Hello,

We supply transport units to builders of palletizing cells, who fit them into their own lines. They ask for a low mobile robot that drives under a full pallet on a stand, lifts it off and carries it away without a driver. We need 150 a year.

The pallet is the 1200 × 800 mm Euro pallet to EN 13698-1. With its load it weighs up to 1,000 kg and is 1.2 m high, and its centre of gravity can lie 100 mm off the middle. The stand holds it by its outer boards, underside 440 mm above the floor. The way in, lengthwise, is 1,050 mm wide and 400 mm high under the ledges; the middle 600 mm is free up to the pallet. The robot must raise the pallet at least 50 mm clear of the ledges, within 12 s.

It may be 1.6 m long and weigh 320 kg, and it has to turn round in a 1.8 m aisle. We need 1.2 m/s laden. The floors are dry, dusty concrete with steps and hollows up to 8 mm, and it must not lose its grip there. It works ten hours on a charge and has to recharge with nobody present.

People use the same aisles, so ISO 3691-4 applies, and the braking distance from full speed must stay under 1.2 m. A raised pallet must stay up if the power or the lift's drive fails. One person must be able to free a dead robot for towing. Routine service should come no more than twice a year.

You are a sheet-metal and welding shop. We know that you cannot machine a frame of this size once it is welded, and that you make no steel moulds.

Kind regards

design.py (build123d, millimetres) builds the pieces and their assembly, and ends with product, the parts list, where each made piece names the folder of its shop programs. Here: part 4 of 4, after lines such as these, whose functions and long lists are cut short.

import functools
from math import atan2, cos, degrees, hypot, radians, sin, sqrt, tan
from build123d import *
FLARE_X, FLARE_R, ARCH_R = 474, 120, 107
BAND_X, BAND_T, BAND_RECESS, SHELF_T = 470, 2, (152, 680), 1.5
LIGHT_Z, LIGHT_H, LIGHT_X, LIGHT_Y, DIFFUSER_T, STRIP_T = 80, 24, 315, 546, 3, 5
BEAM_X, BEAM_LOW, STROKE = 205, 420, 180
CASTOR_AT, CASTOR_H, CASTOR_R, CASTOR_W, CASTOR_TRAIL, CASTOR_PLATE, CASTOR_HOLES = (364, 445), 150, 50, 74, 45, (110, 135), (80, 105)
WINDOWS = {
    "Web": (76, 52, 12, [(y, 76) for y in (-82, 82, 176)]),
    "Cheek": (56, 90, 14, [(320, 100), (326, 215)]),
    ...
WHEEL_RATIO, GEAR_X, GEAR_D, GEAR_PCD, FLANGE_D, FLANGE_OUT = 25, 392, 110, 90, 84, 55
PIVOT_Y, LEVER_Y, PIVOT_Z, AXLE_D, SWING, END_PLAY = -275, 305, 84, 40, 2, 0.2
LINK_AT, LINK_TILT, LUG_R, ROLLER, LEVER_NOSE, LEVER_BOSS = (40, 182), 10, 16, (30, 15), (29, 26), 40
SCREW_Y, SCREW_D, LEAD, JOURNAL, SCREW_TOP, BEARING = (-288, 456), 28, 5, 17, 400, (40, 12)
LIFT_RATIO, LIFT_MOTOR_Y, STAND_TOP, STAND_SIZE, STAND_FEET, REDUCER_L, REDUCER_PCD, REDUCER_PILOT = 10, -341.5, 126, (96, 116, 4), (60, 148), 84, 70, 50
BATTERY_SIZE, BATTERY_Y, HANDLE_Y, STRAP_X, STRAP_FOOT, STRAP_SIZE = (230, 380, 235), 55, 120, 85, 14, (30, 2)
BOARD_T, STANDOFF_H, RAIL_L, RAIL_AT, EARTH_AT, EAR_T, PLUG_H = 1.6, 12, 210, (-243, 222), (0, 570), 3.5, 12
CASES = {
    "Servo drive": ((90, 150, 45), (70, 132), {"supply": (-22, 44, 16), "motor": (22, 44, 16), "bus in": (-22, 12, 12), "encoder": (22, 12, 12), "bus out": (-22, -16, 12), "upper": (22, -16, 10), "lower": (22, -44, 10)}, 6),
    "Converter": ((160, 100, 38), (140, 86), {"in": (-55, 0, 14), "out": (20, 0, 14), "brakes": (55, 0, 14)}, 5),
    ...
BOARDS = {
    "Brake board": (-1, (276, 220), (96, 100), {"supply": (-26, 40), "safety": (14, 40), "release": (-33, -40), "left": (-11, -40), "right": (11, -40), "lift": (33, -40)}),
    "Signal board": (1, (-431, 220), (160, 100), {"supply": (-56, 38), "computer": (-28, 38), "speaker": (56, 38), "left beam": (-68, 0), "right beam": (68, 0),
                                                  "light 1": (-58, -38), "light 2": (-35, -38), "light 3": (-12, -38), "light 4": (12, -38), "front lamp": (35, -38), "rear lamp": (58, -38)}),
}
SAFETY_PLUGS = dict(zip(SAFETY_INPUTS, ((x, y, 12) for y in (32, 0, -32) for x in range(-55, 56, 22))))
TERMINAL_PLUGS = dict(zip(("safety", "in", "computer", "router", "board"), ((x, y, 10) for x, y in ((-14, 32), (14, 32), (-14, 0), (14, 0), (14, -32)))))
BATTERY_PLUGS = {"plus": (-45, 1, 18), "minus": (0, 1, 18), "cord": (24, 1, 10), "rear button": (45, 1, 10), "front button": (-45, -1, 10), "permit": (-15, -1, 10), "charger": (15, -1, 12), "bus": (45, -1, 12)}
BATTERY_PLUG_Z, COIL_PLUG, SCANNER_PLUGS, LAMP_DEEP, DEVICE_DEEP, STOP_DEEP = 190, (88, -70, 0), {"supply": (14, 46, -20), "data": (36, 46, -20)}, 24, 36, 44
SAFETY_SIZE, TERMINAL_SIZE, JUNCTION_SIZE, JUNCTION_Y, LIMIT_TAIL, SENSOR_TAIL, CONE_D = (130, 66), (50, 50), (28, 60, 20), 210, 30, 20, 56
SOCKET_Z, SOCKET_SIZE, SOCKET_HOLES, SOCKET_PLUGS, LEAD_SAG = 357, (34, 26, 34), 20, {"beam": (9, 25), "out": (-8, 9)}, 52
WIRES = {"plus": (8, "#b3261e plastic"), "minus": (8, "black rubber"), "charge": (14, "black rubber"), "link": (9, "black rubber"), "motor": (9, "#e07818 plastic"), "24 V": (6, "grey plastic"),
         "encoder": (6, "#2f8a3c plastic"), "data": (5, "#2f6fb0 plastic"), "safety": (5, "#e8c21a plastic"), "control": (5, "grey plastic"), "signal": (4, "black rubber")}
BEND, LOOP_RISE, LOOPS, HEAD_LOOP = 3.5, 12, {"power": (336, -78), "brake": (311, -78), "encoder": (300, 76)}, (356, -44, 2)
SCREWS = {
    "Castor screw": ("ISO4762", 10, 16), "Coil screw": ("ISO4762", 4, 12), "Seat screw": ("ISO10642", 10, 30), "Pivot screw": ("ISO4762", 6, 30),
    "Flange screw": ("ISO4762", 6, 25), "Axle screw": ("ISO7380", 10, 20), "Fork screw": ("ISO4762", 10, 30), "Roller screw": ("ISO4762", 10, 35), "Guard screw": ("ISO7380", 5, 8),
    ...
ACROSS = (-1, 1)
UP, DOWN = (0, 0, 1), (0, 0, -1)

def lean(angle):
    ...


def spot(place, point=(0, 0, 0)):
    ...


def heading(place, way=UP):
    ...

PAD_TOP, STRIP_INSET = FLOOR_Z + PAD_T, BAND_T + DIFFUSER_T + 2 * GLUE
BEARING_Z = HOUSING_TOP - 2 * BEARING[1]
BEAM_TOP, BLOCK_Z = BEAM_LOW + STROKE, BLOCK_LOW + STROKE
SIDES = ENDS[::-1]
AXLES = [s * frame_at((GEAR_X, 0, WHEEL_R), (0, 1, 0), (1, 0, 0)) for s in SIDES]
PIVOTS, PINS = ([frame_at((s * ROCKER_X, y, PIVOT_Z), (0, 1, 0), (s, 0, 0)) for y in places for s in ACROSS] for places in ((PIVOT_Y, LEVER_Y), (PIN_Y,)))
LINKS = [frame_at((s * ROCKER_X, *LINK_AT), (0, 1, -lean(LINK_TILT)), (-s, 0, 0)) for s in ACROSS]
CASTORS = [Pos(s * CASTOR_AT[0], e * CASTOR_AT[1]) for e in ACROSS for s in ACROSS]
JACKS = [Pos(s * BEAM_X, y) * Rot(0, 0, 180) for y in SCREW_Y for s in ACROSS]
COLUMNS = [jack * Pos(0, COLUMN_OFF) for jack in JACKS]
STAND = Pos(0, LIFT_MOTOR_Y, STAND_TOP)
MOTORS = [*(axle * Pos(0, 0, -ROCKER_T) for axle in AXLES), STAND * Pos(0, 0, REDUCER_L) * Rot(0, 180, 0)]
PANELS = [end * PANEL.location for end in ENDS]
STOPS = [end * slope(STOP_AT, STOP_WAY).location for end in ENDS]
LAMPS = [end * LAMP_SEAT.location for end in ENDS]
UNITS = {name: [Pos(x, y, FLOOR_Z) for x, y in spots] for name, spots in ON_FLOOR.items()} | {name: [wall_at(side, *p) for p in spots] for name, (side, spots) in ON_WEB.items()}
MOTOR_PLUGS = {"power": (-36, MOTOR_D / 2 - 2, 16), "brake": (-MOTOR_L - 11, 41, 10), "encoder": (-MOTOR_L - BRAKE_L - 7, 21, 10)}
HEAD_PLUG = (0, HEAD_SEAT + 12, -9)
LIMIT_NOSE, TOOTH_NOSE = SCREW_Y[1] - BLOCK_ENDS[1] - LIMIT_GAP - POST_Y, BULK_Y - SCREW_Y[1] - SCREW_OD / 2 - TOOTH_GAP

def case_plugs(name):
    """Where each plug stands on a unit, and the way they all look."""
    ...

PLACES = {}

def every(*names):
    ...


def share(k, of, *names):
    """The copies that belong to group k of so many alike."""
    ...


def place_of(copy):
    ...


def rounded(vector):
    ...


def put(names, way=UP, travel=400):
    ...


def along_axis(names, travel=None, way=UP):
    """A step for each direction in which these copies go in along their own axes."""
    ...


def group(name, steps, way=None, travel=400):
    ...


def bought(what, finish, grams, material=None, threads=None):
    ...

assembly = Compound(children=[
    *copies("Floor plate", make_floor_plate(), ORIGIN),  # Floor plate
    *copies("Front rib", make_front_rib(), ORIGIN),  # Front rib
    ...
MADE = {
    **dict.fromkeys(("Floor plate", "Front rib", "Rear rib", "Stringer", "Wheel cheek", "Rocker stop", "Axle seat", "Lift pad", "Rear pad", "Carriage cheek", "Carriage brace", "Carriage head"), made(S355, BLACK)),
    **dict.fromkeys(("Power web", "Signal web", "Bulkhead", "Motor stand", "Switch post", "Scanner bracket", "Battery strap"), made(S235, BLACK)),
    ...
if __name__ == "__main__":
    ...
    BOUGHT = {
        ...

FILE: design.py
        "Hatch washer": bought("washer ISO 7093 M6", "blackened steel", 3),
        **{f"{name} nut": {"bought": f"CLINCH M{d}"} for d, names in {4: ("Shroud", "Power web", "Signal web", "Console"), 5: ("Bulkhead", "Cover"), 6: ("Frame", "Hatch")}.items() for name in names},
        "Standoff": {"bought": f"STANDOFF M3x{STANDOFF_H}"},
        **{name: {"bought": "%s M%dx%d" % size} | {"finish": "zinc steel" if name in ("Beam screw", "Shroud screw", "Hub screw", "Panel screw") else "blackened steel"} for name, size in SCREWS.items()},
    }

    # Bodies and joints.
    HANDS, LIFTS, WAY = ("left", "right"), ("lift", "right beam"), [(s, 0, 0) for s in ACROSS]
    MOTOR_FIXED, MOTOR_TURNS = ("Motor stator", "Motor brake", "Motor encoder"), ("Motor rotor", "Brake disc", "Encoder disc")
    bodies = {"frame": ["Floor plate-1"],
              "lift rotor": share(2, 3, *MOTOR_TURNS, "Clamp screw") + ["Reducer input-1"], "lift pulley": every("Reducer output", "Reducer key", "Motor pulley", "Pulley washer", "Pulley screw")}
    joints, stops, loops, couples, wheels = [], [], [], [], []
    for k, lift in enumerate(LIFTS):
        bodies[lift] = share(k, 2, "Beam", "Beam nose", "Beam window", "Shroud half", "Shroud rib", "Shroud nut", "Shroud screw", "Beam screw", "Pallet sensor", "Sensor nut", "Sensor junction")
        bodies[lift] += [copy for jack in (k, k + 2) for copy in share(jack, 4, "Lead nut", "Safety nut", "Grease elbow", "Lubricator", "Carriage block", "Column bush", "Nut screw", "Carriage cheek", "Carriage brace", "Carriage head", "Nut plate", "Cheek screw")]
        joints.append({"name": lift, "type": "slide", "on": "frame", "moves": lift, "at": rounded(spot(COLUMNS[k], (0, 0, BLOCK_Z))), "axis": UP, "range": [-STROKE, 0]})
        stops += [{"joint": lift, "at": at, "between": [f"Carriage block-{k + 1}", buffer]} for at, buffer in zip((-STROKE, 0), share(k, 4, "Foot buffer", "Lift buffer"))]

    def hinge(name, parent, at, axis, **words):
        joints.append({"name": name, "type": "hinge", "on": parent, "moves": name, "at": rounded(at), "axis": axis, **words})

    ROCKERS, ON_ARM = ["Left rocker-1", "Right rocker-1"], ("Pivot hub", "Pivot bush", "Pivot screw", "Rocker seat", "Seat screw", "Castor plate", "Castor screw")
    for k, hand in enumerate(HANDS):
        rocker, lever = f"{hand} rocker", f"{hand} lever"
        bodies[rocker] = [ROCKERS[k]] + share(k, 2, "Link roller", "Roller screw", "Stop pin", "Stop sleeve", "Gearbox housing", "Gearbox screw", "Read head", "Read head screw")
        bodies[rocker] += share(k, 3, *MOTOR_FIXED, "Motor screw") + share(k, 4, *ON_ARM)
        bodies[lever] = share(k, 2, "Lever", "Fork spacer", "Lever fork", "Fork screw") + share(k + 2, 4, *ON_ARM)
        bodies[f"{hand} wheel"] = share(k, 2, "Gearbox output", "Wheel hub", "Tyre", "Hub screw", "Encoder ring")
        bodies[f"{hand} rotor"] = share(k, 3, *MOTOR_TURNS, "Clamp screw") + share(k, 2, "Gearbox input")
        hinge(rocker, "frame", spot(PIVOTS[k]), WAY[1], range=[-SWING, SWING], holds_by="load")
        hinge(lever, "frame", spot(PIVOTS[k + 2]), WAY[1], holds_by="load")
        loops.append({"between": [lever, rocker], "type": "slot", "at": rounded(spot(LINKS[k], (0, 0, ROLLER[1] / 2))), "axis": WAY[1], "along": rounded(heading(LINKS[k], (1, 0, 0)))})
        stops += [{"joint": rocker, "at": e * SWING, "between": share(k, 2, "Stop sleeve", "Rocker stop")} for e in ACROSS]
        hinge(f"{hand} wheel", rocker, spot(AXLES[k], (0, 0, 30)), WAY[1])
        hinge(f"{hand} rotor", rocker, spot(MOTORS[k]), WAY[1])
        couples.append({"follows": f"{hand} rotor", "drive": f"{hand} wheel", "ratio": WHEEL_RATIO, "between": [f"Gearbox input-{k + 1}", f"Gearbox output-{k + 1}"], "unit": True})
        wheels.append([f"{hand} wheel", f"Tyre-{k + 1}"])
    for k, carrier in enumerate(("left rocker", "right rocker", "left lever", "right lever")):
        swivel = f"castor swivel {k + 1}"
        bodies[f"screw {k + 1}"], bodies[swivel] = share(k, 4, "Lead screw", "Screw key", "Screw pulley", "Pulley spacer", "Bearing inner ring", "Lock nut"), share(k, 4, "Castor fork")
        hinge(f"screw {k + 1}", "frame", spot(JACKS[k], (0, 0, BEARING_Z + BEARING[1])), UP)
        hinge(swivel, carrier, spot(CASTORS[k], (0, 0, CASTOR_H - 15)), UP)
        for copy in share(k, 4, "Castor wheel"):
            wheel = copy.lower().replace("-", " ")
            bodies[wheel] = [copy]
            hinge(wheel, swivel, spot(place_of(copy), (0, 0, CASTOR_W / 4)), WAY[1])
            wheels.append([wheel, copy])
    hinge("lift pulley", "frame", spot(STAND), UP)
    hinge("lift rotor", "frame", spot(MOTORS[2]), UP)
    couples += [
        {"follows": "screw 1", "drive": "lift", "ratio": -360 / LEAD, "between": ["Lead screw-1", "Lead nut-1"], "unit": True},
        {"follows": "lift pulley", "drive": "screw 1", "between": ["Motor pulley-1", "Screw pulley-1"], "belt": "Short belt-1"},
        {"follows": "screw 2", "drive": "lift pulley", "between": ["Screw pulley-2", "Motor pulley-1"], "belt": "Short belt-2"},
        {"follows": "screw 3", "drive": "screw 1", "between": ["Screw pulley-3", "Screw pulley-1"], "belt": "Long belt-1"},
        {"follows": "screw 4", "drive": "screw 2", "between": ["Screw pulley-4", "Screw pulley-2"], "belt": "Long belt-2"},
        {"follows": "right beam", "drive": "screw 2", "ratio": -LEAD / 360, "between": ["Lead nut-2", "Lead screw-2"], "unit": True},
        {"follows": "lift rotor", "drive": "lift pulley", "ratio": LIFT_RATIO, "between": ["Reducer input-1", "Reducer output-1"], "unit": True},
    ]

    # Joins. Frame, carriages, beams and bumpers are MAG welded, shrouds TIG welded; what is glued to plastic takes a methacrylate adhesive.
    WEBS, RIBS, BUMPERS = ["Power web-1", "Signal web-1"], ["Front rib-1", "Rear rib-1"], ["Front bumper-1", "Rear bumper-1"]

    def pairs(some, others, how):
        """Each of some with the one of the others whose share it is."""
        return [[copy, others[k * len(others) // len(some)], how] for k, copy in enumerate(some)]

    joins = pairs(RIBS + WEBS + every("Bulkhead", "Stringer", "Lift pad", "Rear pad", "Wheel cheek", "Rocker stop", "Axle seat"), ["Floor plate-1"], "weld") + [[web, cross, "weld"] for web in WEBS for cross in RIBS + every("Bulkhead")]
    joins += [join for name in ("Wheel cheek", "Lift pad", "Rear pad") for join in pairs(every(name), WEBS, "weld")]
    joins += pairs(every("Axle seat"), WEBS * 2, "weld") + pairs(every("Wheel cheek"), every("Cable tray"), "weld")
    joins += [[copy, cross, "weld"] for names, crosses in ((["Stringer"], [RIBS[0], "Bulkhead-1"]), (["Lift pad"], RIBS[:1]), (["Rear pad"], [RIBS[1], "Bulkhead-2"])) for copy in every(*names) for cross in crosses]
    joins += pairs(every("Lift pad"), every("Stringer"), "weld") + pairs(every("Rocker stop"), ["Wheel cheek-1", "Wheel cheek-4"], "weld")
    joins += pairs(every("Carriage cheek"), every("Carriage head"), "weld") + pairs(every("Carriage cheek"), every("Carriage brace"), "weld")
    joins += pairs(every("Beam nose"), every("Beam"), "weld") + [[*share(k, 2, "Shroud half"), "weld"] for k in range(2)]
    joins += [[rib, half, "glue"] for k in range(2) for rib in share(k, 2, "Shroud rib") for half in share(k, 2, "Shroud half")]  # with an epoxy that cures in the coating oven
    joins += pairs(every("Bumper clip"), BUMPERS + every("Side bumper"), "weld")
    joins += pairs(every("Frame nut"), WEBS, "press") + pairs(every("Standoff"), WEBS, "press") + pairs(every("Power web nut"), WEBS[:1], "press") + pairs(every("Signal web nut"), WEBS[1:], "press")
    joins += [join for nut, sheet in (("Hatch", "Rear bumper"), ("Bulkhead", "Bulkhead"), ("Cover", "Cover bracket"), ("Console", "Console")) for join in pairs(every(f"{nut} nut"), every(sheet), "press")]
    joins += pairs(every("Shroud nut"), [f"Shroud half-{k}" for k in (2, 1, 4, 3)], "press") + pairs(every("Pivot bush"), every("Pivot hub"), "press") + pairs(every("Column bush"), every("Carriage block"), "press")
    joins += pairs(every("Guide column"), every("Jack base", "Rear base"), "press") + [join for name in ("Foot buffer", "Lift buffer") for join in pairs(every(name), every("Guide column"), "press")]
    joins += pairs(every("Tyre"), every("Wheel hub"), "glue")  # a wheel coater casts the tread onto the primed hub
    joins += pairs(every("Gearbox input", "Reducer input"), every("Motor rotor"), "clamp") + pairs(every("Safety controller", "Terminal block"), ["Rail-1"], "snap")
    joins += pairs(every("Encoder ring"), every("Wheel hub"), "glue") + pairs(every("Beam window"), every("Beam nose"), "glue") + pairs(every("Sensor junction"), every("Beam"), "glue")
    joins += pairs(every("Diffuser"), BUMPERS, "glue") + pairs(every("LED strip"), every("Diffuser"), "glue") + pairs(every("Flank window"), every("End cover"), "glue")
    joins += pairs(every("Cover bracket"), every("End cover", "Centre deck"), "glue") + pairs(every("Panel hanger"), every("Side panel"), "glue") + pairs(every("Deck boss"), every("Side deck"), "glue")

    # Order of assembly.
    OUT = [(0, -1, 0), (0, 1, 0)]
    feet, straps, brackets, sheets = every("Foot screw"), every("Strap screw"), every("Bracket screw"), every("Sheet screw")
    order = [put("Floor plate-1"), put(RIBS), put(every("Stringer")), put(every("Lift pad", "Rear pad"))]
    for k in range(6):
        order += group(f"bracket {k + 1}", [put(share(k, 6, "Cover bracket")), *along_axis(share(k, 6, "Cover nut"), 10)])
    for k, hand in enumerate(HANDS):
        inserts = share(k, 2, "Frame nut") + every(("Power web nut", "Signal web nut")[k])
        order += group(f"{hand} web", [put(WEBS[k]), *along_axis(inserts, 10), *along_axis(share(k, 2, "Standoff"), 20, DOWN)], UP)
    order += [{"put": share(k, 4, "Axle seat"), "path": [[0, 0, 10], [ACROSS[k % 2] * 200, 0, 0]]} for k in range(4)]
    order += [put(share(k, 2, *names), WAY[k], 200) for names in (("Wheel cheek",), ("Rocker stop", "Cable tray")) for k in range(2)]
    for k in range(2):
        order += group(f"bulkhead {k + 1}", [put(share(k, 2, "Bulkhead")), *along_axis(share(k, 2, "Bulkhead nut"), 10)], UP)
    # The frame is now welded and coated. Edge trim is a strip, pressed on round its window
    order += [{"put": every(f"{name} trim"), "in_place": "wound"} for name in WINDOWS]
    order += [put(["Charging coil-1", "Earth strap-1"], DOWN, 60), *along_axis(every("Coil screw") + straps[4:])]
    order += [*along_axis(every("Pivot axle"), 120), *along_axis(every("Flange screw")), put(every("Switch post")), *along_axis(feet[4:])]
    # The leads that cross under the beams are laid and tied before the guards go on.
    order += [put(every("Guard pillar")), put(every("Belt guard")), *along_axis(every("Guard screw")), put(every("Base stud")), put(every("Base shim"))]
    for k in range(4):
        inner, outer = share(k, 4, "Bearing inner ring"), share(k, 4, "Bearing outer ring")
        order += group(f"spindle {k + 1}", [put(share(k, 4, "Lead screw", "Lead nut")), *along_axis(share(k, 4, "Screw key"), 15, (1, 0, 0)), put(share(k, 4, "Screw pulley"), DOWN, 100), put(share(k, 4, "Pulley spacer"), DOWN, 60)])
        order += group(f"jack {k + 1}", [put(every("Jack base", "Rear base")[k]), put(share(k, 4, "Guide column"), UP, 60), *along_axis(share(k, 8, "Column screw")), put(share(k, 4, "Foot buffer"), UP, 300),
                                         *[put(rings, UP, 40) for rings in zip(inner, outer)], put(share(k, 4, "Bearing cap"), UP, 20), *along_axis(share(k, 4, "Housing screw")),
                                         put(f"@spindle {k + 1}", UP, 360), put(share(k, 4, "Lock nut"), DOWN, 20)], UP)
    order += group("lift drive", [put("Motor stand-1"), put(every("Reducer housing", "Reducer output", "Reducer input"), UP, 60), *along_axis(share(2, 3, "Clamp screw"), 80), *along_axis(every("Reducer screw")), put("Reducer key-1", WAY[1], 60),
                                  put("Motor pulley-1", DOWN, 90), put("Pulley washer-1", DOWN, 60), *along_axis(every("Pulley screw")), put(share(2, 3, *MOTOR_FIXED, *MOTOR_TURNS), UP, 50), *along_axis(share(2, 3, "Motor screw"))], UP)
    # The belts are endless, and go on while the jacks stand slid inward under loose nuts. The front jacks are drawn out against the short belts and locked; then the rear ones, against the long belts.
    order += [*along_axis(feet[:4]), put(every("Base washer")), put(every("Base nut"))]
    for belts, tension in (("Short belt", "Tension screw"), ("Long belt", "Rear tension screw")):
        order += [{"put": [belt], "in_place": "wound"} for belt in every(belts)] + along_axis(every(tension))
    nuts = every("Switch nut")[:8]
    order += [put(every("Limit switch"), OUT[0], 60), *[{"put": nuts[k::4], "path": [[0, LIMIT_NOSE + 2, 0], [0, 0, 300]]} for k in (0, 2)], put(nuts[1::2], OUT[0], 40)]
    order += [put(every("Beam socket"), OUT[0], 60), *along_axis(every("Socket screw"), 45)]
    nuts = share(2, 3, "Switch nut")
    order += [put(nuts[::2]), put(every("Tooth sensor"), OUT[1], 60), put(nuts[1::2], OUT[1], 40)]

    for k in range(4):
        order += group(f"block {k + 1}", [put(share(k, 4, "Carriage block")), *[put(bush, UP, 70) for bush in share(k, 4, "Column bush")]], UP, 120)
    washers = every("Stop washer")
    order += [put(every("Safety nut"), UP, 60), *along_axis(every("Nut screw")), put(every("Lift buffer"), UP, 30), put(washers[:4], UP, 20), *along_axis(share(1, 2, "Column screw"))]
    for k in range(4):
        first, second = share(k, 4, "Carriage cheek")
        order += group(f"tower {k + 1}", [put(first), put(share(k, 4, "Carriage brace"), WAY[0], 20), put(second, WAY[0], 20), put(share(k, 4, "Nut plate"), UP, 30), put(share(k, 4, "Carriage head"), UP, 20)], UP, 120)
    order += [*along_axis(every("Cheek screw")), put(every("Grease elbow"), OUT[1], 40), {"put": every("Lubricator"), "path": [[0, 0, 15], [0, 40, 0], [0, 0, 300]]}]
    order += [{"put": ["Distribution block-1"], "path": [[-10, 0, 0], [0, 0, -70], [-300, 0, 0]]}] + along_axis(every(*(name for name in UNITS if name != "Distribution block"), "Rail", *BOARDS), 300)
    order += along_axis(every("Unit screw", "Web screw", "Board screw") + sheets[4:]) + along_axis(every("Safety controller", "Terminal block"), 150)
    for k, hand in enumerate(HANDS):
        out, inward, arms = WAY[k], WAY[1 - k], {}
        for arm, n in (("rocker", k), ("lever", k + 2)):
            inner, outer = share(n, 4, "Pivot bush")
            order += group(f"pivot {n + 1}", [put(share(n, 4, "Pivot hub")), put(inner, inward, 40), put(outer, out, 40)])
            arms[arm] = [put(f"@pivot {n + 1}", inward, 40), *along_axis(share(n, 4, "Pivot screw")), put(share(n, 4, "Rocker seat"), DOWN, 140), *along_axis(share(n, 4, "Seat screw"))]
        order += group(f"{hand} lever", [put(share(k, 2, "Lever")), *arms["lever"], put(share(k, 2, "Fork spacer"), inward, 20), put(share(k, 2, "Lever fork"), inward, 20), *along_axis(share(k, 2, "Fork screw"))], out, 220)
        # The tread is cast in place, not pushed on
        order += group(f"{hand} wheel", [put(share(k, 2, "Wheel hub")), put(share(k, 2, "Tyre"), inward, 80), put(share(k, 2, "Encoder ring"), inward, 20)])
        order += group(f"{hand} gearbox", [put(share(k, 2, "Gearbox housing", "Gearbox output", "Gearbox input")), *along_axis(share(k, 3, "Clamp screw"))])
        order += group(f"{hand} stop", [put(share(k, 2, "Stop pin")), put(share(k, 2, "Stop sleeve"), out, 40)])
        order += group(f"{hand} drive unit", [
            put(ROCKERS[k]), *arms["rocker"], put(f"@{hand} stop", inward, 30), put(share(k, 2, "Link roller"), inward, 30), *along_axis(share(k, 2, "Roller screw")),
            put(f"@{hand} gearbox", out, 30), *along_axis(share(k, 2, "Gearbox screw")), put(share(k, 3, *MOTOR_FIXED, *MOTOR_TURNS), inward, 70), *along_axis(share(k, 3, "Motor screw")),
            put(share(k, 2, "Read head"), UP, 30), *along_axis(share(k, 2, "Read head screw")), put(f"@{hand} wheel", out, 80), *along_axis(share(k, 2, "Hub screw"))], out, 220)
    order += [*along_axis(washers[4:], 90), *along_axis(every("Axle screw"))]
    order += [put(share(k, 4, "Castor plate", "Castor fork", "Castor wheel"), DOWN, 160) for k in range(4)]
    order += [{"put": share(k, 8, "Castor screw"), "path": [[0, 0, -20], [ACROSS[k % 2] * 10, 0, 0], [0, 0, -150]]} for k in range(8)]
    order += [put("Battery-1"), put(every("Battery strap")), *along_axis(straps[:4])]
    for k, band in enumerate(BUMPERS + every("Side bumper")):
        clips = share(k, 6, "Bumper clip")
        out = OUT[k] if k < 2 else WAY[k > 3]
        inward = tuple(-v for v in out)
        steps = [put(band), put(clips, inward, 20)] + [put(every("Hatch nut"), inward, 10)] * (k == 1)
        if k < 2:
            steps += [put(c, (s, inward[1], 0), 30) for name in ("Diffuser", "LED strip") for c, s in zip(share(k, 2, name), (inward[1], -inward[1]))]
        order += group(f"bumper {k + 1}", steps, out, 200)
    order += along_axis(every("Clip screw")) + [put("Hatch-1", OUT[1], 20), put(every("Hatch washer"), OUT[1], 10), *along_axis(every("Hatch screw"))]
    order += [put(share(k, 2, "End shelf"), OUT[k], 200) for k in range(2)] + [put(share(k, 2, "Side shelf", "Mirrored shelf"), WAY[k], 100) for k in range(2)] + along_axis(every("Shelf screw"))
    # Isolator, brake release and charging socket are behind the hatch. With the battery switched off and the isolator open, the centre deck's screws are reached behind the control panels: so it comes off for battery and fuses.
    order += group("centre deck", [put("Centre deck-1"), put("@bracket 5", DOWN, 30), put("@bracket 6", DOWN, 30)], UP) + along_axis(share(2, 3, "Cover screw"))
    for k, end in enumerate(("front", "rear")):
        out, inward, desk = OUT[k], OUT[1 - k], heading(PANELS[k])
        order += group(f"{end} scanner", [put(share(k, 2, "Scanner")), put(share(k, 2, "Scanner bracket"), UP, 30), *along_axis(share(k, 2, "Scanner screw"))], UP, 150) + along_axis(brackets[2 * k:2 * k + 2])
        order += group(f"{end} console", [put(share(k, 2, "Console")), *along_axis(share(k, 2, "Console nut"), 10), {"put": share(k, 2, "Spot lamp", "Lamp lens"), "path": [rounded(heading(LAMPS[k]) * -42), [0, 0, -120]]},
                                          *along_axis(sheets[2 * k:2 * k + 2])], out, 200) + along_axis(brackets[4 + 2 * k:6 + 2 * k])
        order += group(f"{end} cover", [put(share(k, 2, "End cover")), *[put(f"@bracket {2 * k + n}", inward, 40) for n in (1, 2)], *along_axis(share(k, 2, "Flank window"), 30),
                                        put(share(k, 2, "Stop switch", "Stop button"), heading(STOPS[k]), 60), *along_axis(share(k, 2, "Stop nut"), 50)], out, 220)
        order += along_axis(share(k, 3, "Cover screw"))
        order += group(f"{end} panel", [put(share(k, 2, "Control panel")), put(share(k, 2, "Data socket", "Key switch", "Power button", "Reset button"), desk, 50), put(share(k, 2, "Button nut"), -desk, 50)], desk, 60)
        order += along_axis(share(k, 2, "Panel screw"))
    # Side deck, side panel and shelves are unscrewed from above, and lay open that side's boards, drives and rocker.
    for k, hand in enumerate(HANDS):
        order += group(f"{hand} panel", [put(share(k, 2, "Side panel")), put(share(k, 2, "Panel hanger"), WAY[1 - k], 60)], WAY[k], 180) + along_axis(share(k, 2, "Hanger screw"))
        order += group(f"{hand} deck", [put(share(k, 2, "Side deck")), put(share(k, 2, "Deck boss"), DOWN, 30)], UP) + along_axis(share(k, 2, "Deck screw"))
    # A beam's lead is plugged into its socket, or pulled, while the shroud stands on blocks 140 above the deck.
    for k, hand in enumerate(HANDS):
        for half, nuts in zip(share(k, 2, "Shroud half"), (2 * k + 1, 2 * k)):
            order += group(half.lower(), [put(half), *along_axis(share(nuts, 4, "Shroud nut"), 10)])
        first, second = (f"@{half.lower()}" for half in share(k, 2, "Shroud half"))
        order += group(f"{hand} shroud", [put(first), put(share(k, 2, "Shroud rib"), WAY[0], 80), put(second, WAY[0], 80), *along_axis(share(k, 2, "Pallet sensor"), 30), *along_axis(share(k, 2, "Sensor nut"), 30)])
        order += group(f"{hand} beam", [put(share(k, 2, "Beam")), *along_axis(share(k, 2, "Beam nose"), 30, OUT[0]), put(share(k, 2, "Sensor junction"), DOWN, 50),
                                        put(f"@{hand} shroud", DOWN, 60), *along_axis(share(k, 2, "Shroud screw")), put(share(k, 2, "Beam window"), UP, 20)], UP, 350)
    order += along_axis(every("Beam screw"))

    # Where each lead leaves its plug, and the way it goes.
    PORTS = {}

    def ports(name, plugs, way=UP, reach=PLUG_H):
        for copy in every(name):
            for label, point in plugs.items():
                PORTS[f"{copy} {label}".strip()] = spot(place_of(copy), Vector(point) + Vector(way) * reach), heading(place_of(copy), way)

    def on_face(plugs, z):
        return {label: (p[0], p[1], z) for label, p in plugs.items()}

    for name in CASES:
        ports(name, *case_plugs(name))
    for name, board in BOARDS.items():
        ports(name, on_face(board[3], BOARD_T), reach=0)
    for label, (x, end, _) in BATTERY_PLUGS.items():
        ports("Battery", {label: (x, end * BATTERY_SIZE[1] / 2, BATTERY_PLUG_Z)}, (0, end, 0))
    for label, (z, r, _) in MOTOR_PLUGS.items():
        ports("Motor stator", {label: (0, r, z)}, (0, 1, 0))
    for name, deep in (("Key switch", DEVICE_DEEP), ("Power button", DEVICE_DEEP), ("Reset button", DEVICE_DEEP), ("Data socket", DEVICE_DEEP), ("Stop switch", STOP_DEEP)):
        ports(name, {"a": (-4.5, 0, 0), "b": (4.5, 0, 0)}, DOWN, deep)
    for label, e in zip(("front", "rear"), ACROSS):
        ports("Sensor junction", {label: (0, e * JUNCTION_SIZE[1] / 2, -JUNCTION_SIZE[2] / 2)}, (0, e, 0))
    ports("Sensor junction", {"in": (0, 0, -JUNCTION_SIZE[2])}, DOWN)
    ports("Beam socket", {label: (x, -SOCKET_SIZE[1] / 2, z) for label, (x, z) in SOCKET_PLUGS.items()}, (0, -1, 0))
    ports("Safety controller", on_face(SAFETY_PLUGS, SAFETY_SIZE[1]))
    ports("Terminal block", on_face(TERMINAL_PLUGS, TERMINAL_SIZE[1]))
    ports("Scanner", SCANNER_PLUGS, (0, 1, 0))
    ports("Read head", {"": HEAD_PLUG}, (0, 1, 0))
    ports("Charging coil", {"": COIL_PLUG})
    ports("Spot lamp", {"": (0, 0, -LAMP_DEEP)}, DOWN)
    for name in ("Limit switch", "Tooth sensor"):
        ports(name, {"": (0, 0, 0)}, DOWN, LIMIT_TAIL)
    ports("Pallet sensor", {"": (0, 0, 0)}, DOWN, SENSOR_TAIL)
    ports("LED strip", {"": (BAND_X, -LIGHT_Y - 8, 0)}, (-1, 0, 0), STRIP_INSET + STRIP_T)

    # A lead from a part that moves hangs in a slack loop, and is tied at the next window or post; the cable ties are left off
    SLACK = {}
    for k, hand in enumerate(HANDS):
        ties = {f"Motor stator-{k + 1} {label}": (spot(SIDES[k], tie), LOOP_RISE) for label, tie in LOOPS.items()}
        ties[f"Read head-{k + 1}"] = Vector(ACROSS[k] * HEAD_LOOP[0], HEAD_LOOP[1]), HEAD_LOOP[2]
        for name, (tie, rise) in ties.items():
            start, way = PORTS[name]
            SLACK[name] = [(f"{hand} rocker", p, way) for p in (start, start + way * rise)]
            PORTS[name] = Vector(tie.X, tie.Y, start.Z + rise), -way

    def corner_points(start, end, run):
        """A run is the lead-out, the moves along the axes (a bare letter: into line with the far end), and the lead-in."""
        out, *moves, lead_in = run.split()
        (first, way), (last, back) = PORTS[start], PORTS[end]
        points, goal = [first, first + way * float(out)], last + back * float(lead_in)
        for move in moves:
            point = list(points[-1])
            for part in move.split(","):
                k = "xyz".index(part[0])
                point[k] = float(part[1:] or tuple(goal)[k])
            points.append(Vector(point))
        return points + [goal] * ((goal - points[-1]).length > 5) + [last]

    def cable(start, end, kind, run):
        (d, finish), points = WIRES[kind], corner_points(start, end, run)
        body = next((lift for lift in LIFTS if start in bodies[lift]), "frame")
        through = [*SLACK.get(start, []), (body, *PORTS[start])]
        for before, corner, after in zip(points, points[1:], points[2:]):
            come, go = (corner - before).normalized(), (after - corner).normalized()
            back = BEND * d * lean(come.get_angle(go) / 2)
            through += [(body, p, w) for p, w in ((corner - come * back, come), (corner + go * back, go)) if (p - through[-1][1]).length > 0.5]
        through.append((body, points[-1], -PORTS[end][1]))
        return {"d": d, "finish": finish, "through": [[b, rounded(Vector(p)), rounded(w)] for b, p, w in through]}

    def beam_lead(k):
        """It hangs in a loop that rolls down with the beam and stays above the belts."""
        (d, finish), (start, down), (end, _) = WIRES["control"], PORTS[f"Sensor junction-{k + 1} in"], PORTS[f"Beam socket-{k + 1} beam"]
        near, far = (Vector(p.X, p.Y, end.Z - LEAD_SAG) for p in (start, end))
        loop = [(near, down), ((near + far) / 2 + down * (far - near).length / 2, (far - near).normalized()), (far, -down), (end, -down)]
        through = [(LIFTS[k], start, down), (LIFTS[k], start + down * 20, down), *[("frame", p, w) for p, w in loop]]
        return {"d": d, "finish": finish, "through": [[b, rounded(p), rounded(w)] for b, p, w in through]}

    # 51.2 V rail, 100 A peak, 16 mm2: battery, main fuse, isolator, supply block. The isolator's three poles break the plus of battery, rectifier and service socket, so no source reaches the block past it.
    #   Either power button works the battery's own latch, which wakes it, or shuts its outlet and its charge permit once the computer has stopped.
    # Traction: supply block, both contactors, distribution block; from its 32 A fuses 2 x 4 mm2 to each servo drive (20 A, 40 A peak) and to the brake chopper, which takes what the battery cannot.
    # 58 V charging, 55 A: coil (2 x 10 mm2), rectifier, charge contactor, isolator, 63 A fuse in the supply block (16 mm2). The service socket goes through the isolator to its own 50 A fuse.
    #   The battery sets the current of the rectifier, or of a plugged charger, over its charger bus. Its permit output feeds the charge contactor's coil, and drops it for a hot, cold or full pack.
    #   A plug in the service socket opens two contacts on the safety controller, which then keeps both traction contactors open and the brakes on.
    # 24 V control rail, 15 A: supply block, converter; from there the fused terminals (computer 1.7 A, router 0.3 A, safety controller 1 A, signal board 2 A) and the brake board (1.5 A).
    # Motors: drive 1 left wheel, drive 2 right wheel, drive 3 lift, each by a 4 x 2.5 mm2 motor cable and an encoder cable; the left limit switches go to drive 3. Their brakes (0.5 A) hang on the brake board.
    # Brake release: its own 24 V pack, the key switch behind the hatch, brake board; it opens both wheel brakes of a dead robot, and no other.
    # Safety controller: feeds and reads both scanners, both wheel read heads, both tooth sensors and the right limit switches; reads each stop switch in two channels, with its reset button and key switch,
    #   and reads back contactors, brake relays and brakes. On a stop it ramps the drives down and takes their torque off (drive bus), and drops both contactors and both brake relays.
    # Signal board: four corner lights, two spot lamps, speaker, and the pallet sensors through each beam's junction box, lead and socket. There is no fan.
    # Computer: battery bus, safety controller with the drive bus, signal board, and the router with both scanners and both service sockets.
    cables = [beam_lead(0), beam_lead(1)] + [cable(*lead) for lead in [
        ("Battery-1 plus", "Main fuse-1 in", "plus", "99 x,z 100"),
        ("Main fuse-1 out", "Isolator-1 battery in", "plus", "60 y448 x,y472 y z 60"),
        ("Isolator-1 battery out", "Supply block-1 plus", "plus", "60 x76 z156 x y,z 24"),
        ("Battery-1 minus", "Supply block-1 minus", "minus", "131 z x,y 68"),
        ("Supply block-1 drive plus", "Contactor-1 in", "plus", "24 y492,z140 z y 66"),
        ("Contactor-1 out", "Contactor-2 in", "plus", "34 x 34"),
        ("Contactor-2 out", "Distribution block-1 plus", "plus", "34 y376 x-120,y332 y148 z96 x-256 x-272,z88 x z260 x-400 y x-360 11"),
        ("Supply block-1 drive minus", "Distribution block-1 minus", "minus", "48 y388 x-116 y308 z56 x-252,y172 y112 x-288,z92 z x y 35"),
        ("Contactor-1 tap", "Precharge relay-1 in", "signal", "22 y x,z 36"),
        ("Precharge relay-1 out", "Contactor-2 tap", "signal", "60 x-36 x,y 30"),
        ("Distribution block-1 left", "Servo drive-1 supply", "link", "79 y-112 y-128,z y-172 x-368 10"),
        ("Distribution block-1 right", "Servo drive-2 supply", "link", "43 y76 x,y96 y128 y144,z 50"),
        ("Distribution block-1 lift", "Servo drive-3 supply", "link", "63 y-96 y-112,z256 y-168 y-188,z 58"),
        ("Distribution block-1 chopper", "Brake chopper-1 in", "link", "55 y-152 y-184,z216 y-252 y-276,z y-364 x,y 22"),
        ("Charging coil-1", "Rectifier-1 coil", "charge", "198 x,y 53"),
        ("Rectifier-1 plus", "Charge contactor-1 in", "plus", "44 y-216 x z184 14"),
        ("Charge contactor-1 out", "Isolator-1 charge in", "plus", "30 x-120 y148 y164,z160 y336 x-88,y372 y536 z x-8 y576 8"),
        ("Isolator-1 charge out", "Supply block-1 charge plus", "plus", "28 z144 y532 x,y512 y472 z104 4"),
        ("Rectifier-1 minus", "Supply block-1 charge minus", "minus", "36 y-204 z128 x-124,y-156 z80 y-124,z48 y228 y324,z y404 x-60,y x 52"),
        ("Battery-1 permit", "Charge contactor-1 coil", "signal", "46 z164 30"),
        ("Battery-1 charger", "Rectifier-1 bus", "data", "125 x68,y-328 y-416 x,y-428 38"),
        ("Service socket-1 plus", "Isolator-1 socket in", "plus", "52 z152 x12 z112 x,z96 52"),
        ("Isolator-1 socket out", "Supply block-1 socket plus", "plus", "44 z152 x y496 z116 8"),
        ("Service socket-1 minus", "Supply block-1 socket minus", "minus", "44 z156 y500 x z104 4"),
        ("Service socket-1 bus", "Battery-1 cord", "data", "52 z92 x z140 y388 z168 x8,z188 z y284 7"),
        ("Service socket-1 pilot", "Safety controller-1 cord", "safety", "64 x184 x236,z104 x280 z208 x328 y412 x359,y380 y184 z248 x400 y-128 x,y-136 y 45"),
        ("Motor stator-1 power", "Servo drive-1 motor", "motor", "89 x-268 y-92 x-332 z177 y-140 y-156,z172 y x 62"),
        ("Motor stator-2 power", "Servo drive-2 motor", "motor", "85 x264 x244,z82 x170 y-36 y0,z66 y284 x-170 y160 x-212 x-252,z88 x-344 z156 y,z168 z204 x-428 z268 x-380 14"),
        ("Motor stator-3 power", "Servo drive-3 motor", "motor", "56 z120 x-92 x-120,y-192 x-164,y-168,z80 y-104 x-220 x-244,z92 x-280 x-300,z104 x-344 z204 y-152 x,y-196 y-228 y-256,z180 y 46"),
        ("Motor stator-1 encoder", "Servo drive-1 encoder", "encoder", "29 x-328,y-104 y-140 x,z156 z180 y-172,z y 30"),
        ("Motor stator-2 encoder", "Servo drive-2 encoder", "encoder", "49 x268 x256,z100 x160 y312 x128 x116,z92 x-96 x-116,y296 x-140 x-152,z100 x-184 y204 x-256 x-272,z88 x z 22"),
        ("Motor stator-3 encoder", "Servo drive-3 encoder", "encoder", "40 y-212,z232 z120 x-96 y-152 z44 x-272 y-124,z72 y-80 x-324,z124 y-144 x,z172 y-180 y-220,z y 34"),
        ("Motor stator-1 brake", "Brake board-1 left", "control", "29 x,y100 y240 y,z 40"),
        ("Motor stator-2 brake", "Brake board-1 right", "control", "33 y-68,z120 z92 x272 y72 x144 y188 y200,z84 y216 x136,y228 y304 x-108 x-128,y288 x-160 y208 x-256 x-272,z72 x y 20"),
        ("Motor stator-3 brake", "Brake board-1 lift", "control", "24 y-240,z248 x-76 y-184 z140 x-124,y-136 z88 y-116,z68 y88 x-260 x,z132 y z 32"),
        ("Release pack-1 out", "Release switch-1 in", "control", "20 x 20"),
        ("Release switch-1 out", "Brake board-1 release", "control", "20 z100 y600,z124 z152 x-300 y572 y536,z184 y516 y508,z y352 x,y336 20"),
        ("Limit switch-1", "Servo drive-3 lower", "signal", "20 z96 x-272 y-68 x-300,y-96 y-152 x,z y 22"),
        ("Limit switch-2", "Servo drive-3 upper", "signal", "28 z44 x-256,y204 y-100 x-304,z92 y-152 x,z148 y z 22"),
        ("Limit switch-3", "Safety controller-1 lower", "signal", "28 z100 y120 x260 y96 y68,z76 y-56 x272,y-72 y-88 x324,y-144 y z112 x,z168 17"),
        ("Limit switch-4", "Safety controller-1 upper", "signal", "16 z272 x220,z256 z100 y124 x264 y100 y72,z76 y-52 x276,y-68 y-84 x328,y-140 y-176 z112 x,z168 z 21"),
        ("Tooth sensor-1", "Safety controller-1 left belt", "signal", "43 z124 x-84 x-72,z116 x200 z152 x312 z244 y492 x320,y480 y340 y320,z260 y152 x392 y-108 x412,y-132 y z228 x376 9"),
        ("Tooth sensor-2", "Safety controller-1 right belt", "signal", "43 z148 x316 z240 y480 y468,z248 y344 y324,z264 y148 x388 y-120 x420 y-156 z228 x396 x388,y x372 5"),
        ("Power button-1 b", "Battery-1 front button", "signal", "18 x-12 x-24,z228 x-68 y-200 y-192,z y-180 9"),
        ("Power button-2 b", "Battery-1 rear button", "signal", "18 z212 y x0 x20,z 23"),
        ("Supply block-1 converter", "Converter-1 in", "24 V", "20 y600,z212 x-300 y548 y520,z184 x y,z 29"),
        ("Converter-1 out", "Terminal block-1 in", "24 V", "29 y212 z80 x-331 x-320,y208 x-272 x-256,z92 x-160 y288 x-112 x-92,y304 x136 y-84 x252 x308,y-136 x352 z268 y-248 x408 y x372 13"),
        ("Converter-1 brakes", "Brake board-1 supply", "control", "25 y332,z y 64"),
        ("Terminal block-1 computer", "Computer-1 supply", "control", "17 x388,z248 y x,z 16"),
        ("Terminal block-1 router", "Router-1 supply", "control", "25 z260 x396,y-268 y-244 y-228,z244 y156 x,y188 z204 y372 y,z 45"),
        ("Terminal block-1 safety", "Safety controller-1 supply", "control", "33 x400,z276 y z244 x,z 17"),
        ("Terminal block-1 board", "Signal board-1 supply", "control", "17 x376,z204 z264 y-368 x y-400,z232 y-464 y,z 44"),
        ("Scanner-1 supply", "Safety controller-1 front scanner", "safety", "22 z216 x-300,y-600 x312 y-516 x356 x,z y 33"),
        ("Key switch-1 b", "Reset button-1 a", "signal", "18 x-8,y-592 x60 x,y 18"),
        ("Reset button-1 b", "Stop switch-1 a", "signal", "18 x108,z x320 x332,y-620 x348 x,y 18"),
        ("Stop switch-1 b", "Safety controller-1 front stop", "safety", "22 x328 y-560 y-544,z236 y-392 x352,y-368 x y-336 y-320,z y 25"),
        ("Read head-1", "Safety controller-1 left wheel", "signal", "14 x-288 y-96 z92 x-176 x-120,y-148 x-100 x-88,y-140 x140 x152,z100 x224 x252,y-116 x276 z64 x312 y-176 z156 y x 21"),
        ("Contactor-1 coil", "Safety controller-1 contactor 1", "signal", "14 y372 y356,z120 y324 x132 y296 y284,z112 y-76 z68 x280 y-100 x320,y-144 y-176 z160 y x 17"),
        ("Scanner-2 supply", "Safety controller-1 rear scanner", "safety", "22 z216 y536 x312,y512 y364 y324,z y120 x376 y-112 x,y-124 25"),
        ("Key switch-2 b", "Reset button-2 a", "signal", "18 x8,y592 x-60 x,y 18"),
        ("Reset button-2 b", "Stop switch-2 a", "signal", "18 x-108,z x-320 x-332,y620 x-348 x,y 18"),
        ("Stop switch-2 b", "Safety controller-1 rear stop", "safety", "22 x-332 x-320,y600 x-88 x-76,z232 x16 x24,z228 x312 y572 y564,z224 y492 y468,z244 y344 y324,z260 y144 x384 y-132 x404,y-156 y x376 5"),
        ("Read head-2", "Safety controller-1 right wheel", "signal", "14 y-120 z268 x408 y x384 9"),
        ("Contactor-2 coil", "Safety controller-1 contactor 2", "signal", "14 x-12 y360 y340,z116 y316 x128 y-72 z68 x284 y-96 x324,y-140 y-188 z160 y x 17"),
        ("Precharge relay-1 coil", "Safety controller-1 precharge", "signal", "28 y324 x132 y300 y288,z108 y-72 z72 x280 y-100 x332,y-156 y-180 z112 x,z168 z 25"),
        ("Safety controller-1 brakes", "Brake board-1 safety", "safety", "21 y-148 x304 z140 y-100 z96 x276 x268,z100 x140 y-208 x-272 y-128 y-104,z80 y68 x z132 y 24"),
        ("Safety controller-1 drives", "Servo drive-3 bus in", "safety", "25 y-328 y-340,z228 y-372 x328 y-492 x308,y-516 y-588 x92 x84,y-592 x48 x32,z216 x-300 y-540 y-512,z192 y-356 x y-316 y-292,z 18"),
        ("Servo drive-3 bus out", "Servo drive-1 bus in", "safety", "42 y-232,z y 42"),
        ("Servo drive-1 bus out", "Servo drive-2 bus in", "safety", "58 z244 y-96 y-84,z236 y116 y136,z252 y156 x,y172 y 46"),
        ("Computer-1 battery", "Battery-1 bus", "data", "24 z196 x352,z172 z136 x304 y80 z92 x160 x148,z84 x120 z216 y x88 x72,z 21"),
        ("Computer-1 safety", "Safety controller-1 computer", "data", "36 y200,z y-116 x,y-132 y 41"),
        ("Computer-1 board", "Signal board-1 computer", "data", "36 y164 y144,z244 y-308 x344,y-352 y x316 8"),
        ("Computer-1 router", "Router-1 computer", "data", "28 y360 y372,z220 y x348 9"),
        ("Scanner-1 data", "Router-1 front", "data", "22 x-300 x-260,z216 x40 x52,z224 x304 y-492 z276 y-136 z236 y-96 x336 x352,z248 x380 y116 x y204 y216,z240 y392 y404,z 21"),
        ("Data socket-1 a", "Router-1 front socket", "data", "22 x-28 x-12,y-588 x312 y-492 z276 y-176 x392 y-140 y-112,z252 y176 z208 x y372 y384,z 33"),
        ("Spot lamp-1", "Signal board-1 front lamp", "signal", "18 x y-516 y-500,z208 y-420 y,z 28"),
        ("Beam socket-1 out", "Signal board-1 left beam", "control", "4 y304,z320 z180 x-188,z152 z76 x-148 x-136,y296 x-96 x-72,z92 x120 y180 y168,z84 y72 x264 y-60 y-72,z76 y-88 x304,y-132 y-168 z168 y-364 z y-392 x,y-416 32"),
        ("Pallet sensor-1", "Sensor junction-1 front", "signal", "20 x-261,y-520 y-505,z y110 20"),
        ("Pallet sensor-2", "Sensor junction-1 rear", "signal", "20 x-261,y520 y505,z y310 20"),
        ("Scanner-2 data", "Router-1 rear", "data", "22 z y536 x,y508 y 25"),
        ("Data socket-2 a", "Router-1 rear socket", "data", "22 x312 y520 x,z y 25"),
        ("Spot lamp-2", "Signal board-1 rear lamp", "signal", "18 x304 y560 y536,z248 y492 x328,y464 y320 y296,z268 y144 x384 y-112 x344 z212 y-140 x352,y-152 y-280 x,y-300 y 44"),
        ("Beam socket-2 out", "Signal board-1 right beam", "control", "4 y304,z320 z176 x220,z152 z100 y276 x272,y220 y100 y80,z84 y-96 x,y-140 y-168 z168 y 20"),
        ("Pallet sensor-3", "Sensor junction-2 front", "signal", "20 x149,y-520 y-505,z y110 20"),
        ("Pallet sensor-4", "Sensor junction-2 rear", "signal", "20 x149,y520 y505,z y310 20"),
        ("LED strip-1", "Signal board-1 light 1", "signal", "20 z44 x-412,y-584 x304 x324,y-564 z y-508 x348,z204 y-464 x y,z 20"),
        ("LED strip-2", "Signal board-1 light 2", "signal", "76 x372,y-568 x328 z200 y x,z 16"),
        ("LED strip-3", "Signal board-1 light 3", "signal", "8 x424,z104 x324 z240 y336 y308,z264 y156 x392 y-20 y-28,z268 y-116 x352 z176 x y-144 y-156,z168 y-364 y-380,z 28"),
        ("LED strip-4", "Signal board-1 light 4", "signal", "8 x-424,z104 x-368 y608 x32 y572 y536,z136 y440 x72,y396 y368 y348,z120 y312 x128 y-76 z64 x284 y-112 x316 y-180 z132 x324,z144 z168 y-356 y-368,z176 y-384 x332,y-396 y x308 8"),
        ("Speaker-1 in", "Signal board-1 speaker", "signal", "18 x y-568 z208 y 32"),
    ]]

    product = {
        "name": "Pallet-lifting mobile robot, 1000 kg",
        "yearly": 150,
        "pieces": {name: {"folder": name.lower().replace(" ", "_")} | MADE[name] if name in MADE else BOUGHT[name] for name in PLACES},
        "bodies": bodies, "joins": joins, "joints": joints, "stops": stops, "loops": loops, "couples": couples, "cables": cables, "order": order,
        "rolls": {"along": [0, -1, 0], "wheels": wheels},
        # Wheels: 2.1 Nm (4.4 peak) x 25 x 0.92, 134 rpm for 1.4 m/s. Laden they need 750 N, pull 960 N (2000 N peak) and bear 4.7 kN, 3.9 kN at least while braking.
        # A stop is ramped at 1 m/s2: 1290 N and 0.98 m, to which the scanners' fields are set; without power the spring brakes give 1360 N. On a dusty floor (0.4) the wheels grip up to 1560 N, either way.
        # Lift: 2.1 Nm x 12.5 x 0.334 on a 5 mm lead, 20 mm/s at 3000 rpm. The drive limits the peak: 430 N in each short belt, 860 N if one beam takes it all.
        "drives": [*[{"joint": f"{hand} wheel", "by": [f"Motor stator-{k + 1}", f"Motor rotor-{k + 1}"], "rated": 48, "peak": 100, "speed": 802, "brake": True} for k, hand in enumerate(HANDS)],
                   {"joint": "lift", "by": ["Motor stator-3", "Motor rotor-3"], "rated": 11000, "peak": 15000, "speed": 20, "brake": True}],
        "tools": [{"on": "Beam-1", "at": [0, 0, BEAM_TOP], "payload_kg": 1000}],
        "carries": [{"on": every("Beam"), "newtons": 9810}],
        "show": [{"move": {"lift": -STROKE}, "seconds": 1.2}, {"light": True, "seconds": 0.3}, {"move": {"roll": -600}, "seconds": 1.5}, {"move": {"lift": 0}, "seconds": 1.5}, {"move": {"roll": 0}, "seconds": 1.5}],
        "spec": {"size": [2 * FLARE_X, 1408, BEAM_TOP], "grams": 287000, "volts": 51.2, "watts": 280, "run_hours": 10},
    }
